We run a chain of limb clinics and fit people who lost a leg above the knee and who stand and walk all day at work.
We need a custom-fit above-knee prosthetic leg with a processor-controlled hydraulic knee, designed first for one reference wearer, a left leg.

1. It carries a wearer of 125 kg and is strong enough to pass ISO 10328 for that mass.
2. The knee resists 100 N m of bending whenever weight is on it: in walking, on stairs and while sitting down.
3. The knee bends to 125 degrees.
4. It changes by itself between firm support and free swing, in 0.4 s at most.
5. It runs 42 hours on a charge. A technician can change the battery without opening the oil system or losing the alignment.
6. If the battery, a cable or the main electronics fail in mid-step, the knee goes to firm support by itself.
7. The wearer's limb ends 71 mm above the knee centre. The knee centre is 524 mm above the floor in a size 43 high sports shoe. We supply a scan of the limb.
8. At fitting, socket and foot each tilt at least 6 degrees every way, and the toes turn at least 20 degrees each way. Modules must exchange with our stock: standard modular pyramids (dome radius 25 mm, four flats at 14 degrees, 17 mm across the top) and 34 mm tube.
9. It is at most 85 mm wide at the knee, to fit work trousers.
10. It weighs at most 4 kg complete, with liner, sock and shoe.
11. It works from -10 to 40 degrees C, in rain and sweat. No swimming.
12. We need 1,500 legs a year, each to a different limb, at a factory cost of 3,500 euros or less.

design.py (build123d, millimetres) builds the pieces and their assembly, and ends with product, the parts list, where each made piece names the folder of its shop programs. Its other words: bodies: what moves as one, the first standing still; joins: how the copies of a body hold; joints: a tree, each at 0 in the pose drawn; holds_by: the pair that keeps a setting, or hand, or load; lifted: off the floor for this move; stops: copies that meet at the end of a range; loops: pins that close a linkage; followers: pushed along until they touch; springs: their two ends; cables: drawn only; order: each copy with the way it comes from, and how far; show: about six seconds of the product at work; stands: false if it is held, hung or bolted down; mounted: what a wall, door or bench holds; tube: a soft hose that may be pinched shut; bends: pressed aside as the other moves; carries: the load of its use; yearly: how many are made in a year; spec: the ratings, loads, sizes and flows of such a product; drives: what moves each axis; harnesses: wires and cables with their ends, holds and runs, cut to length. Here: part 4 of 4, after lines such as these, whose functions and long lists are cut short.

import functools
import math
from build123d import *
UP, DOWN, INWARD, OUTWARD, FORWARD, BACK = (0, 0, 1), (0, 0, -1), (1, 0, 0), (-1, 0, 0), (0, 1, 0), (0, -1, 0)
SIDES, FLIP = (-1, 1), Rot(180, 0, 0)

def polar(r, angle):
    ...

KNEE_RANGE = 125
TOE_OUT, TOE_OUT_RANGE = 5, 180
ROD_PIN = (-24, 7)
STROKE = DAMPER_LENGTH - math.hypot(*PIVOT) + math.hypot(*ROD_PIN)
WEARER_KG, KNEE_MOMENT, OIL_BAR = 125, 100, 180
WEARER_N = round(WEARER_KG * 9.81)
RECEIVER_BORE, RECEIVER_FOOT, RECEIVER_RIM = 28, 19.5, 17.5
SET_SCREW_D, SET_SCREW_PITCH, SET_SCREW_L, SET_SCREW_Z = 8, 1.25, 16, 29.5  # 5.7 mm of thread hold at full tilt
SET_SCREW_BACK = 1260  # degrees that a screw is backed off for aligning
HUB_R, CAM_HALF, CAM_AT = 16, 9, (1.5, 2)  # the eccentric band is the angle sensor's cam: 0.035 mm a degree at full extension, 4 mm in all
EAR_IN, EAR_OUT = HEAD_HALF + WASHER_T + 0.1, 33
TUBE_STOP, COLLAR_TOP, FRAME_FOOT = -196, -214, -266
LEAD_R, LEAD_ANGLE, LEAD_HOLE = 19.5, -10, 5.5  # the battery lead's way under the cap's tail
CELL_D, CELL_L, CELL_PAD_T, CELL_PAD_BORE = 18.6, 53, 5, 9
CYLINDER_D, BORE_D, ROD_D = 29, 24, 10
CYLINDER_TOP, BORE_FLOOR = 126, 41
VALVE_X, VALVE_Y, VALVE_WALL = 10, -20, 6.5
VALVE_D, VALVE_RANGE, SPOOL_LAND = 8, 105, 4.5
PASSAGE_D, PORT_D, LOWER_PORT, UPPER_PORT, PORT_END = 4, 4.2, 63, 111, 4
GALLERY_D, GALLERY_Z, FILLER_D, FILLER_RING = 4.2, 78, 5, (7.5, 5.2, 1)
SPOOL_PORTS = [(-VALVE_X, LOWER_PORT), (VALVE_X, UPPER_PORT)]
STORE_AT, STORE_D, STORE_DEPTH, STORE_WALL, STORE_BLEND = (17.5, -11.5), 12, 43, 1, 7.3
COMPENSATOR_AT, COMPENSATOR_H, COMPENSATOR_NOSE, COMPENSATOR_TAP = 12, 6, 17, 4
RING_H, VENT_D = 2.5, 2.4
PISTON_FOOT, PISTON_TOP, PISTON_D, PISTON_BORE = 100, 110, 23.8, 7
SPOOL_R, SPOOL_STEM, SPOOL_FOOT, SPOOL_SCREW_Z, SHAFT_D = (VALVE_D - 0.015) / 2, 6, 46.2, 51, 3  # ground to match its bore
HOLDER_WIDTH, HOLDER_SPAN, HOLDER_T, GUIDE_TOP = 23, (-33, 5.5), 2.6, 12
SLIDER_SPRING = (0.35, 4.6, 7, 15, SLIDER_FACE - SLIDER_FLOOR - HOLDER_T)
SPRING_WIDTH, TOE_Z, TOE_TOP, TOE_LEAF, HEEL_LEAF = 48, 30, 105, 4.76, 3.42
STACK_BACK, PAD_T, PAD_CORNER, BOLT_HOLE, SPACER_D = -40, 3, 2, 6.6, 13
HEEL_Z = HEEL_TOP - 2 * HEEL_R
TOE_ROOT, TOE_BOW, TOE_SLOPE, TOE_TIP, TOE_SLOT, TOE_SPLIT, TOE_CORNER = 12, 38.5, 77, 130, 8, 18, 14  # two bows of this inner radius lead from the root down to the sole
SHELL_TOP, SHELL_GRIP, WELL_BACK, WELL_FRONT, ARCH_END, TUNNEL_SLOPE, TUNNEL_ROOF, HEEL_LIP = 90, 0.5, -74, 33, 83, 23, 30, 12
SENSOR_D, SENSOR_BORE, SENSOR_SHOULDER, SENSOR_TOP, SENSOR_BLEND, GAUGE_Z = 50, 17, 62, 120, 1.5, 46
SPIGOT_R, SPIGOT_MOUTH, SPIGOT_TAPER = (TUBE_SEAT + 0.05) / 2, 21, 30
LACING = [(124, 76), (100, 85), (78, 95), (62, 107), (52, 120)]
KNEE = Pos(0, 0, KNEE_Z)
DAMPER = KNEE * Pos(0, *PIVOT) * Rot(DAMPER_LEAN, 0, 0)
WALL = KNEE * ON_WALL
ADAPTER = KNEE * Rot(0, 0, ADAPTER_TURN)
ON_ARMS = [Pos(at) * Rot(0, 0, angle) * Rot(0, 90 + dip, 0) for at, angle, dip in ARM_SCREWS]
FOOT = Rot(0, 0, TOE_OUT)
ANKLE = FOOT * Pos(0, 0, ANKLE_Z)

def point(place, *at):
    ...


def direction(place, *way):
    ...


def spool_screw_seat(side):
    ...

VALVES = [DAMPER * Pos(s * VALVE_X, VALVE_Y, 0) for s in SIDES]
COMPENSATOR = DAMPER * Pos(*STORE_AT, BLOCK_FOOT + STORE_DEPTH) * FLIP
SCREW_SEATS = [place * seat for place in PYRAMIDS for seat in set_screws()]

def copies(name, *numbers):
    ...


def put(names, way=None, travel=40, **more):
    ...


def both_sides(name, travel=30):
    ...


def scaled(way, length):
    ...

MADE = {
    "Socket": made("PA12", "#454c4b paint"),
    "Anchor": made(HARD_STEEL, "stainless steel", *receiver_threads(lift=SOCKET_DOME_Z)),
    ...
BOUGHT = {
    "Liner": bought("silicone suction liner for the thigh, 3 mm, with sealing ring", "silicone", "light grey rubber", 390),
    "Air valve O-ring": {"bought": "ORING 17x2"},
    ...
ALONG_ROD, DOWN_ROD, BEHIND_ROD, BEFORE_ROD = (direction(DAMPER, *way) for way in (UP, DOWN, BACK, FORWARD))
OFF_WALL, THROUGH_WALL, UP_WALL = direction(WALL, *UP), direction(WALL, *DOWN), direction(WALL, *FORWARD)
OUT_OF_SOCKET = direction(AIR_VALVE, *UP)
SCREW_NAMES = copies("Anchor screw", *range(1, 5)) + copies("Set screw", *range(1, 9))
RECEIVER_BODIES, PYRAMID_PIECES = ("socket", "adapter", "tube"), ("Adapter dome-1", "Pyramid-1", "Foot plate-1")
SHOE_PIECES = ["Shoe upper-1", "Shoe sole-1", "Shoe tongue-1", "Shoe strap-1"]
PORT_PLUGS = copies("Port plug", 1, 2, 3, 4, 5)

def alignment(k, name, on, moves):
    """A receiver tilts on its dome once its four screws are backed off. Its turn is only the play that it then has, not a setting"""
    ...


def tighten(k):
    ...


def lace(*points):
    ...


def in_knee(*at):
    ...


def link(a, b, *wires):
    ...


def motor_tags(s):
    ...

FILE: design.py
def gauge_tags(s):
    return {"on": f"Strain gauge-{(3 - s) // 2}", "by": "solder", "at": point(ANKLE, 0, s * (RECEIVER_BORE / 2 - 1.2), GAUGE_Z + 2), "out": direction(ANKLE, 0, -s, 1), "row": direction(ANKLE, *INWARD), "pitch": 2}


HARNESSES = [
    {"name": "Battery lead", "after": "Cell pad-2",
     "ends": {"cell": {"on": "Battery-1", "by": "lead", "at": in_knee(-CELL_L / 2, 0, 0), "out": OUTWARD, "row": UP, "pitch": 1}, "main": {"board": "Main board-1", "ref": "J1"}},
     "holds": {"dab": {"by": "glue", "on": "Frame-1", "at": in_knee(-18, 21.8, -8), "along": (3, 0, -1)}},
     "runs": [{"via": ["cell", 43, *[in_knee(x, *polar(r, LEAD_ANGLE)) for x, r in ((-EAR_OUT - 2, LEAD_R - 11), (-EAR_OUT - 2, LEAD_R - 4), (-EAR_OUT, LEAD_R), (-EAR_IN, LEAD_R))], "dab"], "cover": "sleeve"},
              ["dab", 20, "main"]],
     "wires": link("cell", "main", ("CELL", "red", 0.5), ("NTC", "white", 0), ("GND", "black", 0.5))},
    {"name": "Motor leads", "after": "Valve motor-2",
     "ends": {"servo": {"board": "Servo board-1", "ref": "J2", "after": "@servo"}, "flexion": motor_tags(-1), "extension": motor_tags(1)},
     "holds": {"fork": {"at": point(DAMPER, 0, VALVE_Y, 24), "along": DOWN_ROD}},
     "runs": [["servo", 62, *[point(DAMPER, *at) for at in ((-2.5, -27, 31), (-2, -23, 27), (-2, -16, 27), (-2, -16, 33), (-1, -20, 33))], "fork", 15, "flexion"], ["fork", 15, "extension"]],
     "wires": [[net, f"servo.{pin}", tag, f"AWG30 flex {colour}", 0.2] for net, pin, tag, colour in (
         ("EXT1", 1, "extension.1", "orange"), ("EXT2", 2, "extension.2", "brown"), ("FLEX1", 4, "flexion.1", "blue"), ("FLEX2", 5, "flexion.2", "grey"))]},
    {"name": "Servo link", "after": "Valve motor-2",
     "ends": {"servo": {"board": "Servo board-1", "ref": "J1", "after": "@servo"}, "main": {"board": "Main board-1", "ref": "J3", "after": "@damper"}},
     "holds": {"tie": {"tie": "Cylinder-1", "at": point(DAMPER, *polar(CYLINDER_D / 2 + 1.2, 15), SPOOL_SCREW_Z), "along": ALONG_ROD, "after": "Case screw-1"},
               "dab": {"by": "glue", "on": "Frame-1", "at": in_knee(23, 21.6, -24), "along": UP, "after": "@damper"}},
     "runs": [{"via": ["servo", 78, *[point(DAMPER, *at) for at in ((2.5, -23, 25), (3, -13, 23), (14, -9.5, 27), (15.7, 2, 40))], "tie"], "cover": "twisted"},
              {"via": ["tie", 120, point(DAMPER, 19, 4, 90), in_knee(23, 10, -50), "dab"], "cover": "sleeve"}, ["dab", 34, in_knee(14, 21.5, -10), "main"]],
     "wires": link("main", "servo", ("VBAT", "red", 0.42), ("GND", "black", 0.42), ("SDA", "green", 0), ("SCL", "yellow", 0))},
    {"name": "Beeper link", "after": "Main board-1",
     "ends": {"beeper": {"board": "Beeper board-1", "ref": "J1", "after": "@beeper"}, "main": {"board": "Main board-1", "ref": "J4"}},
     "holds": {},
     "runs": [{"via": ["main", 141, in_knee(6, 14, -186), in_knee(9, 2, -192), in_knee(7, -6, -203), in_knee(0, -6, -240), in_knee(-3, -9, -262), "beeper"], "cover": "sleeve"}],
     "wires": link("main", "beeper", ("VBAT", "red", 0.08), ("GND", "black", 0.08), ("MOMENT", "white", 0), ("BEEP", "violet", 0), ("VIB", "blue", 0))},
    # Coiled in the tube: 160 mm pull out of its top, so that it is plugged with the tube held well clear of the frame
    {"name": "Tube lead", "after": "Strain gauge-2",
     "ends": {"front": gauge_tags(1), "rear": gauge_tags(-1), "plug": {"board": "Beeper board-1", "ref": "J2", "after": "@lower leg"}},
     "holds": {"dab": {"by": "glue", "on": "Ankle sensor-1", "at": point(ANKLE, SPIGOT_MOUTH / 2 - 1.4, 0, SENSOR_TOP - 3), "along": UP},
               "fork": {"at": point(ANKLE, 2, 0, SENSOR_SHOULDER + 4), "along": UP}},
     "runs": [["front", 25, "fork"], ["rear", 25, "fork"], ["fork", 54, "dab"],
              {"via": ["dab", 281, *[point(ANKLE, *polar(11, 90 * k), SENSOR_TOP + 5 + 2 * k) for k in range(1, 16)], "plug"], "cover": "twisted"}],
     "wires": [[net, a, b, f"AWG30 flex {colour}", 0.003] for net, a, b, colour in (
         ("+3V0", "plug.4", "front.1", "red"), ("BRIDGE_P", "plug.3", "front.2", "green"), ("BRIDGE_N", "plug.2", "rear.2", "white"), ("GND", "plug.1", "rear.3", "black"),
         ("+3V0", "front.1", "rear.1", "red"), ("GND", "rear.3", "front.3", "black"))]},
]

product = {
    "name": "Above-knee prosthesis with a processor-controlled hydraulic knee",
    "yearly": 1500,
    "pieces": {**{name: {"folder": name.lower().replace(" ", "_"), **piece} for name, piece in MADE.items()}, **BOUGHT},
    "bodies": {
        "socket": ["Socket-1", "Liner-1", "Anchor-1", *copies("Tee nut", 1, 2, 3, 4), *copies("Arm screw", 1, 2, 3, 4),
                   "Air valve seat-1", "Air valve plug-1", "Air valve disc-1", "Air valve O-ring-1"],
        "adapter": ["Adapter-1", "Adapter dome-1", "Thread slug-1", "Adapter screw-1"],
        "head": ["Knee head-1", "Pyramid-1", "Lock pin-1", "Rod pin-1", *copies("Bearing cup"), *copies("Thrust washer")],
        "shin": ["Frame-1", "Collar-1", *copies("Clamp screw"), "Axle-1", "Axle ring-1", *copies("Bearing needles"), "Battery-1",
                 *copies("Cell pad"), "Lead grommet-1", *copies("Axis cap"), "Bumper-1", *copies("Flexion buffer"), *copies("Pivot stub"),
                 "Sensor holder-1", "Angle sensor-1", "Slider spring-1", *copies("Holder screw", 1, 2, 3, 4),
                 "Main board-1", *copies("Board screw", 1, 2, 3, 4), *copies("Board washer"), *copies("Board pad"), "Charge socket-1", "Charge cover-1",
                 "Beeper carrier-1", "Beeper board-1", "Beeper-1", "Vibrator-1"],
        "cylinder": ["Cylinder-1", *copies("Pivot bush"), "Gland-1", "Gland O-ring-1", "Wiper-1", *copies("Rod bush"), *copies("Rod seal"), "Seal keeper-1", "Spring seat-1",
                     "Return spring-1", "Compensator spring-1", "Spool plate-1", "Motor cradle-1", *copies("Plate screw"), *copies("Check ball"),
                     *copies("Check spring"), *copies("Check plug"), "Vent ring-1", *PORT_PLUGS, "Filler ring-1", "Filler screw-1",
                     *copies("Valve motor"), "Servo case-1", "Servo board-1", "Reserve capacitor-1", "Case screw-1"],
        "piston": ["Piston-1", "Piston O-ring-1", "Glide ring-1", "Guide band-1", "Piston rod-1", "Tail rod-1", "Eye bush-1",
                   *copies("Relief ball"), *copies("Relief spring"), *copies("Relief screw")],
        **{name.lower(): [f"{name}-1", *(f"{piece}-{n}" for piece in ("Small O-ring", "Valve magnet", "Spool screw", "Motor shaft"))] for n, name in ((1, "Flexion spool"), (2, "Extension spool"))},
        "compensator": ["Compensator-1", "Compensator O-ring-1"],
        "slider": ["Angle slider-1", "Slider magnet-1"],
        "tube": ["Tube-1", "Ankle sensor-1", *copies("Tube pin"), *copies("Strain gauge")],
        "foot": ["Foot plate-1", *copies("Foot bolt"), *copies("Foot nut"), "Toe spring-1", "Ankle pad-1", *copies("Pad spacer"), "Heel spring-1", "Foot shell-1", "Sock-1", *SHOE_PIECES],
        **{f"screw {n}": [name] for n, name in enumerate(SCREW_NAMES, 1)},
    },
    "joins": [
        ["Anchor-1", "Socket-1", "glue"],  # bedded in epoxy and screwed through each arm; a laminated socket has the anchor embedded
        *[join for n in (1, 2, 3, 4) for join in ([f"Tee nut-{n}", "Socket-1", "glue"], [f"Arm screw-{n}", f"Tee nut-{n}", "glue"])],  # airtight
        ["Liner-1", "Socket-1", "rests"],  # in wear, suction under the air valve holds it
        ["Air valve seat-1", "Socket-1", "glue"], ["Air valve disc-1", "Air valve plug-1", "snap"], ["Lock pin-1", "Knee head-1", "press"],
        ["Rod pin-1", "Knee head-1", "press"], ["Axle-1", "Frame-1", "press"], ["Collar-1", "Frame-1", "glue"],
        *[[copy, other, how] for name, other, how in (
            ("Bearing cup", "Knee head-1", "press"), ("Axis cap", "Axle-1", "snap"), ("Pivot bush", "Cylinder-1", "press"),
            ("Valve motor", "Motor cradle-1", "glue"), ("Board pad", "Frame-1", "glue"), ("Board pad", "Main board-1", "glue"),
            ("Strain gauge", "Ankle sensor-1", "glue"), ("Flexion buffer", "Frame-1", "press"), ("Tube pin", "Ankle sensor-1", "press")) for copy in copies(name)],
        *[[copy, "Cylinder-1", "press"] for copy in PORT_PLUGS],
        ["Rod bush-1", "Cylinder-1", "press"], ["Spring seat-1", "Cylinder-1", "press"], ["Rod bush-2", "Gland-1", "press"], ["Seal keeper-1", "Gland-1", "press"],
        ["Wiper-1", "Gland-1", "press"], ["Eye bush-1", "Piston rod-1", "press"], ["Vent ring-1", "Cylinder-1", "press"],
        ["Valve magnet-1", "Flexion spool-1", "glue"], ["Valve magnet-2", "Extension spool-1", "glue"], ["Reserve capacitor-1", "Servo board-1", "solder"],
        ["Servo board-1", "Servo case-1", "glue"], ["Slider magnet-1", "Angle slider-1", "press"], ["Charge socket-1", "Main board-1", "solder"],
        ["Charge cover-1", "Frame-1", "press"], ["Lead grommet-1", "Frame-1", "press"], ["Beeper-1", "Beeper board-1", "solder"], ["Vibrator-1", "Beeper board-1", "solder"],
        ["Ankle sensor-1", "Tube-1", "press"], ["Bumper-1", "Frame-1", "press"], ["Angle sensor-1", "Sensor holder-1", "glue"], ["Angle sensor-1", "Main board-1", "solder"],
        ["Beeper carrier-1", "Frame-1", "glue"],  # a dab of silicone, cut for service
        ["Foot shell-1", "Heel spring-1", "clamp"],  # no screw: the foam is stretched over both springs and its ledge hooks the heel
        *[[copy, "Cylinder-1", "glue"] for copy in copies("Check plug")],  # thread sealant
        # Thread locker
        *[[*pair, "glue"] for pair in (("Adapter dome-1", "Adapter-1"), ("Adapter screw-1", "Adapter-1"), ("Pyramid-1", "Knee head-1"),
                                       ("Tail rod-1", "Piston rod-1"), ("Gland-1", "Cylinder-1"), ("Pivot stub-1", "Frame-1"), ("Pivot stub-2", "Frame-1"),
                                       ("Spool screw-1", "Flexion spool-1"), ("Spool screw-2", "Extension spool-1"), ("Relief screw-1", "Piston-1"), ("Relief screw-2", "Piston-1"))],
    ],
    "joints": [
        alignment(0, "socket alignment", "socket", "adapter"),
        alignment(1, "knee alignment", "adapter", "head"),
        # The wearer's thigh and weight move the knee and the throttled oil holds it; the buffers stop it 7 degrees before the socket would meet the frame.
        {"name": "knee", "type": "hinge", "on": "head", "moves": "shin", "at": point(KNEE, 0, 0, 0), "axis": OUTWARD, "range": [0, KNEE_RANGE], "holds_by": "load", "lifted": True},
        {"name": "lower pivot", "type": "hinge", "on": "shin", "moves": "cylinder", "at": point(DAMPER, 0, 0, 0), "axis": OUTWARD},
        {"name": "piston", "type": "slide", "on": "cylinder", "moves": "piston", "at": point(DAMPER, 0, 0, PISTON_TOP), "axis": DOWN_ROD, "range": [0, STROKE]},
        *[{"name": f"{name} valve", "type": "hinge", "on": "cylinder", "moves": f"{name} spool", "at": point(valve, 0, 0, LOWER_PORT), "axis": ALONG_ROD, "range": [0, VALVE_RANGE]}
          for name, valve in zip(("flexion", "extension"), VALVES)],
        {"name": "oil volume", "type": "slide", "on": "cylinder", "moves": "compensator", "at": point(COMPENSATOR, 0, 0, COMPENSATOR_AT), "axis": DOWN_ROD,
         "range": [-COMPENSATOR_AT, STORE_DEPTH - RING_H - COMPENSATOR_NOSE - COMPENSATOR_AT], "holds_by": "load"},
        {"name": "angle slider", "type": "slide", "on": "shin", "moves": "slider", "at": point(WALL, 0, 0, GUIDE_TOP), "axis": OFF_WALL, "range": [0, CAM_AT[0] + math.hypot(*CAM_AT)]},
        # The tube has no stop in its clamp: half a turn each way is what its lead allows
        {"name": "toe-out", "type": "hinge", "on": "shin", "moves": "tube", "at": point(KNEE, 0, 0, COLLAR_TOP), "axis": UP, "range": [-TOE_OUT_RANGE, TOE_OUT_RANGE],
         "holds_by": ["Frame-1", "Tube-1"]},
        {**alignment(2, "foot alignment", "tube", "foot"), "lifted": True},
        # The set screws get thread locker once the alignment is final
        *[{"name": f"set screw {n + 1}", "type": "screw", "on": RECEIVER_BODIES[n // 4], "moves": f"screw {n + 1}", "at": point(seat, 0, 0, 0), "axis": direction(seat, *UP),
           "pitch": SET_SCREW_PITCH, "range": [0, SET_SCREW_BACK]} for n, seat in enumerate(SCREW_SEATS)],
    ],
    "loops": [{"between": ["piston", "head"], "at": point(KNEE, 0, *ROD_PIN), "axis": INWARD}],
    "stops": [{"joint": "knee", "at": 0, "between": ["Knee head-1", "Bumper-1"]}, {"joint": "knee", "at": KNEE_RANGE, "between": ["Knee head-1", "Flexion buffer-1"]}],
    "bends": [["Sock-1", "Tube-1"], ["Sock-1", "Ankle sensor-1"]],
    "followers": [{"joint": "angle slider", "between": ["Angle slider-1", "Knee head-1"], "toward": 1}],
    "springs": [{"copy": "Return spring-1", "from": ["cylinder", point(DAMPER, 0, 0, BORE_FLOOR)], "to": ["piston", point(DAMPER, 0, 0, PISTON_FOOT)]},
                {"copy": "Compensator spring-1", "from": ["cylinder", point(COMPENSATOR, 0, 0, STORE_DEPTH - RING_H)], "to": ["compensator", point(COMPENSATOR, 0, 0, COMPENSATOR_AT + COMPENSATOR_H)]},
                {"copy": "Slider spring-1", "from": ["shin", point(WALL, 0, 0, HOLDER_T)], "to": ["slider", point(WALL, 0, 0, HOLDER_T + SLIDER_SPRING[4])]}],
    # The two motors only set the valves; no motor drives the knee. A balanced spool takes about 0.025 N m, nearly all for its O-ring.
    "drives": [{"joint": f"{name} valve", "by": [f"Valve motor-{n}", f"Motor shaft-{n}"], "rated": 0.045, "peak": 0.17, "speed": 360} for n, name in ((1, "flexion"), (2, "extension"))],
    # Rails: VBAT, 3.7 V from the cell through a 1 A slow fuse: 35 mA on average, 0.5 A with both motors and the vibrator running, 0.8 A while a motor starts (they start in turn);
    # VHOLD, 1.9 to 3.9 V for both motors, through a diode from VBAT or from the reserve capacitor; from it, converter U5 makes VLOGIC, 3.6 V, for the valve processor, and U2 +3V3 for the valve sensors;
    # +3V3 on the main board and +3V0 on the beeper board, 250 mA each, from their own regulators; VCHG, 5 V 0.37 A, from the charge socket to the charger U2 of the main board.
    # Valve motors: bridges Q1 to Q8 of the servo board, by the motor leads; valve angles: its Hall sensors U3 and U4; it hangs on the servo link.
    # Knee angle: the angle sensor, U4 of the main board. Gauges: by the tube lead to amplifier U1 of the beeper board; beeper and vibrator: by the beeper link.
    # A worn leg has no stop button: the watchdog U5 resets the main processor. If the cell, the fuse or the servo link fails, the valve processor sees LINK fall or the bus go silent,
    # and sets high stance damping from the reserve capacitor. The firmware is left out
    "harnesses": HARNESSES,
    # The shoelace: its bow and its crossings over the tongue
    "cables": [lace((-4, 50, 124), (-22, 68, 146), (-32, 76, 128), (-22, 68, 114), (-8, 58, 120)), lace((2, 50, 123), (-8, 76, 141), (-18, 98, 154)),
               *[lace((-28, y - 21, z), (-18, y - 4, z + 1), (0, y + 1, z + 1.5), (18, y - 4, z + 1), (28, y - 21, z)) for y, z in LACING]],
    "order": [
        put("Frame-1"),
        put("Collar-1", DOWN, 60),
        put(copies("Flexion buffer"), BACK, 50),
        put(copies("Board pad"), path=[scaled(OFF_WALL, 8), scaled(UP, 180)]),
        {"group": "electronics", "steps": [
            put("Main board-1"), put("Charge socket-1", THROUGH_WALL), put("Sensor holder-1", THROUGH_WALL),
            put(copies("Board washer"), OFF_WALL), put(copies("Board screw"), OFF_WALL), put("Angle sensor-1", THROUGH_WALL), put("Slider spring-1", OFF_WALL),
            {"group": "slider", "steps": [put("Angle slider-1"), put("Slider magnet-1", THROUGH_WALL)]}, put("@slider", OFF_WALL)]},
        put("@electronics", path=[scaled(OFF_WALL, 3), scaled(UP_WALL, 190)]),
        put(copies("Holder screw", 1, 2, 3, 4), THROUGH_WALL),
        put("Bumper-1", UP, 20),
        {"group": "damper", "steps": [
            put("Cylinder-1"),
            *[put(name, ALONG_ROD, 110) for name in ("Rod bush-1", "Rod seal-1", "Spring seat-1", "Return spring-1")],
            put(PORT_PLUGS, BEHIND_ROD),
            *[put(f"Check {name}-{n}", way, 90) for n, way in ((1, ALONG_ROD), (2, DOWN_ROD)) for name in ("ball", "spring", "plug")],
            *[step for n, (name, ring) in enumerate(zip(("Flexion spool-1", "Extension spool-1", "Compensator-1"), (*copies("Small O-ring"), "Compensator O-ring-1")), 1) for step in (
                {"group": f"sealed {n}", "steps": [put(name), put(ring, DOWN_ROD, 20)]}, put(f"@sealed {n}", DOWN_ROD, 130))],
            *[put(name, DOWN_ROD, 100) for name in ("Compensator spring-1", "Vent ring-1", "Spool plate-1", "Motor cradle-1", copies("Plate screw"))],
            {"group": "piston", "steps": [
                put("Piston rod-1"), put("Eye bush-1", INWARD),
                {"group": "gland", "steps": [put("Gland-1"), *[put(name, DOWN_ROD) for name in ("Rod bush-2", "Rod seal-2", "Seal keeper-1", "Gland O-ring-1")], put("Wiper-1", ALONG_ROD)]},
                put("@gland", DOWN_ROD, 60),
                {"group": "rings", "steps": [put("Piston-1"), *[put(f"Relief {name}-{n}", way) for n, way in ((1, ALONG_ROD), (2, DOWN_ROD)) for name in ("ball", "spring", "screw")],
                                             put("Piston O-ring-1", DOWN_ROD), put("Guide band-1", ALONG_ROD),
                                             put("Glide ring-1", in_place="opened")]},  # stretched over a cone, then sized again in a sleeve
                put("@rings", DOWN_ROD), put("Tail rod-1", DOWN_ROD)]},
            put("@piston", ALONG_ROD, 110),
            put("Filler ring-1", OUTWARD), put("Filler screw-1", OUTWARD),  # closed in the oil bath, after filling under vacuum
            put(copies("Valve magnet"), DOWN_ROD, 65),
            *[put([f"Valve motor-{n}", f"Motor shaft-{n}"], DOWN_ROD, 70) for n in (1, 2)],  # their glue sets with the shafts in the spools
            *[put(f"Spool screw-{n}", direction(DAMPER * spool_screw_seat(s), *UP)) for n, s in enumerate(SIDES, 1)],
            {"group": "servo", "steps": [put("Servo board-1"), put("Reserve capacitor-1", BEFORE_ROD), put("Servo case-1", BEHIND_ROD)]},
            put("@servo", BEHIND_ROD), put("Case screw-1", BEHIND_ROD), *both_sides("Pivot bush")]},
        put("@damper", ALONG_ROD, 220),
        *both_sides("Pivot stub"),
        {"group": "head", "steps": [put("Knee head-1"), put("Pyramid-1", UP), put("Lock pin-1", BACK, 60),
                                    put(["Bearing cup-1", "Bearing needles-1"], OUTWARD), put(["Bearing cup-2", "Bearing needles-2"], INWARD), *both_sides("Thrust washer")]},
        put("@head", UP, 50),
        put("Axle-1", OUTWARD, 80), put("Axle ring-1", INWARD), put("Rod pin-1", OUTWARD, 60),
        put("Battery-1", OUTWARD, 80), *both_sides("Cell pad"),
        {"group": "beeper", "steps": [put("Beeper board-1"), put(["Beeper-1", "Vibrator-1"], BACK), put("Beeper carrier-1", FORWARD), put(copies("Board screw", 3, 4), BACK)]},
        put("@beeper", DOWN, 80),
        put("Lead grommet-1", OUTWARD, 20), *both_sides("Axis cap"), put("Charge cover-1", THROUGH_WALL),
        {"group": "lower leg", "steps": [
            put("Heel spring-1"), put("Ankle pad-1", UP), put(copies("Pad spacer"), UP),
            put("Toe spring-1", UP, 80), put("Foot plate-1", UP), put(copies("Foot bolt"), UP), put(copies("Foot nut"), path=[scaled(DOWN, 12), direction(FOOT, 0, -50, 0)]),
            put("Foot shell-1", direction(FOOT, 0, *polar(1, -TUNNEL_SLOPE)), 260),
            {"group": "tube", "steps": [put("Ankle sensor-1"), put(copies("Strain gauge"), DOWN), put("Tube-1", UP),
                                        *[put(f"Tube pin-{n}", direction(ANKLE, s, 0, 0)) for n, s in enumerate(SIDES, 1)]]},
            put("@tube", UP), *tighten(2)]},
        put("@lower leg", DOWN, 80),
        put(copies("Clamp screw"), OUTWARD),
        {"group": "adapter", "steps": [put("Adapter-1"), put("Adapter dome-1", UP), *[put(name, direction(ADAPTER, *INWARD)) for name in ("Thread slug-1", "Adapter screw-1")]]},
        put("@adapter", UP), *tighten(1),
        {"group": "socket", "steps": [
            put("Socket-1"), *[put(f"Tee nut-{n}", direction(arm, *DOWN), 15) for n, arm in enumerate(ON_ARMS, 1)],
            put("Anchor-1", DOWN, 60), *[put(f"Arm screw-{n}", direction(arm, *UP)) for n, arm in enumerate(ON_ARMS, 1)], put("Air valve seat-1", OUT_OF_SOCKET),
            {"group": "air plug", "steps": [put("Air valve plug-1"), put("Air valve disc-1", OUT_OF_SOCKET), put("Air valve O-ring-1", scaled(OUT_OF_SOCKET, -1))]},
            put("@air plug", OUT_OF_SOCKET)]},
        put("@socket", UP), *tighten(0),
        put("Liner-1", UP, 280),
        put("Sock-1", in_place="opened"),  # stretched and pulled on
        put(SHOE_PIECES, in_place="tied"),
    ],
    "show": [
        {"move": {"flexion valve": 88, "extension valve": 20, "socket alignment.lean": 0, "knee alignment.lean": 0}, "seconds": 0.4},
        {"move": {"knee": 15}, "seconds": 0.5},
        {"move": {"knee": 0, "flexion valve": 0}, "seconds": 0.5},
        {"move": {"knee": 62, "flexion valve": 45, "extension valve": 0}, "seconds": 0.8},
        {"move": {"knee": 0, "flexion valve": 80, "extension valve": 60}, "seconds": 0.8},
        {"move": {"knee": KNEE_RANGE, "extension valve": 0}, "seconds": 1.7},
        {"move": {"knee": 0, "flexion valve": 0}, "seconds": 1.4},
    ],
    "stands": False,
    "mounted": ["Socket-1"],  # worn on the thigh
    "carries": [{"on": ["Heel spring-1", "Toe spring-1"], "newtons": WEARER_N, "way": UP}],
    "spec": {"grams": 3940, "volts": 3.7, "run_hours": 42,
             "loads": [{"in": "Cylinder-1", "bar": OIL_BAR}, {"joint": "knee", "newton_metres": KNEE_MOMENT},
                       {"on": "Heel spring-1", "newtons": WEARER_N, "way": UP, "at": point(FOOT, 0, STACK_BACK, HEEL_Z)},
                       {"on": "Toe spring-1", "newtons": WEARER_N, "way": UP, "at": point(FOOT, 0, TOE_TIP - TOE_SPLIT, TOE_Z)}],
             "flows": [{"of": "oil", "bar": OIL_BAR, "in": point(DAMPER, x, VALVE_Y + VALVE_D, z), "out": point(DAMPER, -VALVE_X / 2, VALVE_Y, GALLERY_Z),
                        "open": {f"{name} valve": 0}, "shut": {f"{name} valve": VALVE_RANGE}, "bore": 3} for name, (x, z) in zip(("flexion", "extension"), SPOOL_PORTS)]},
}
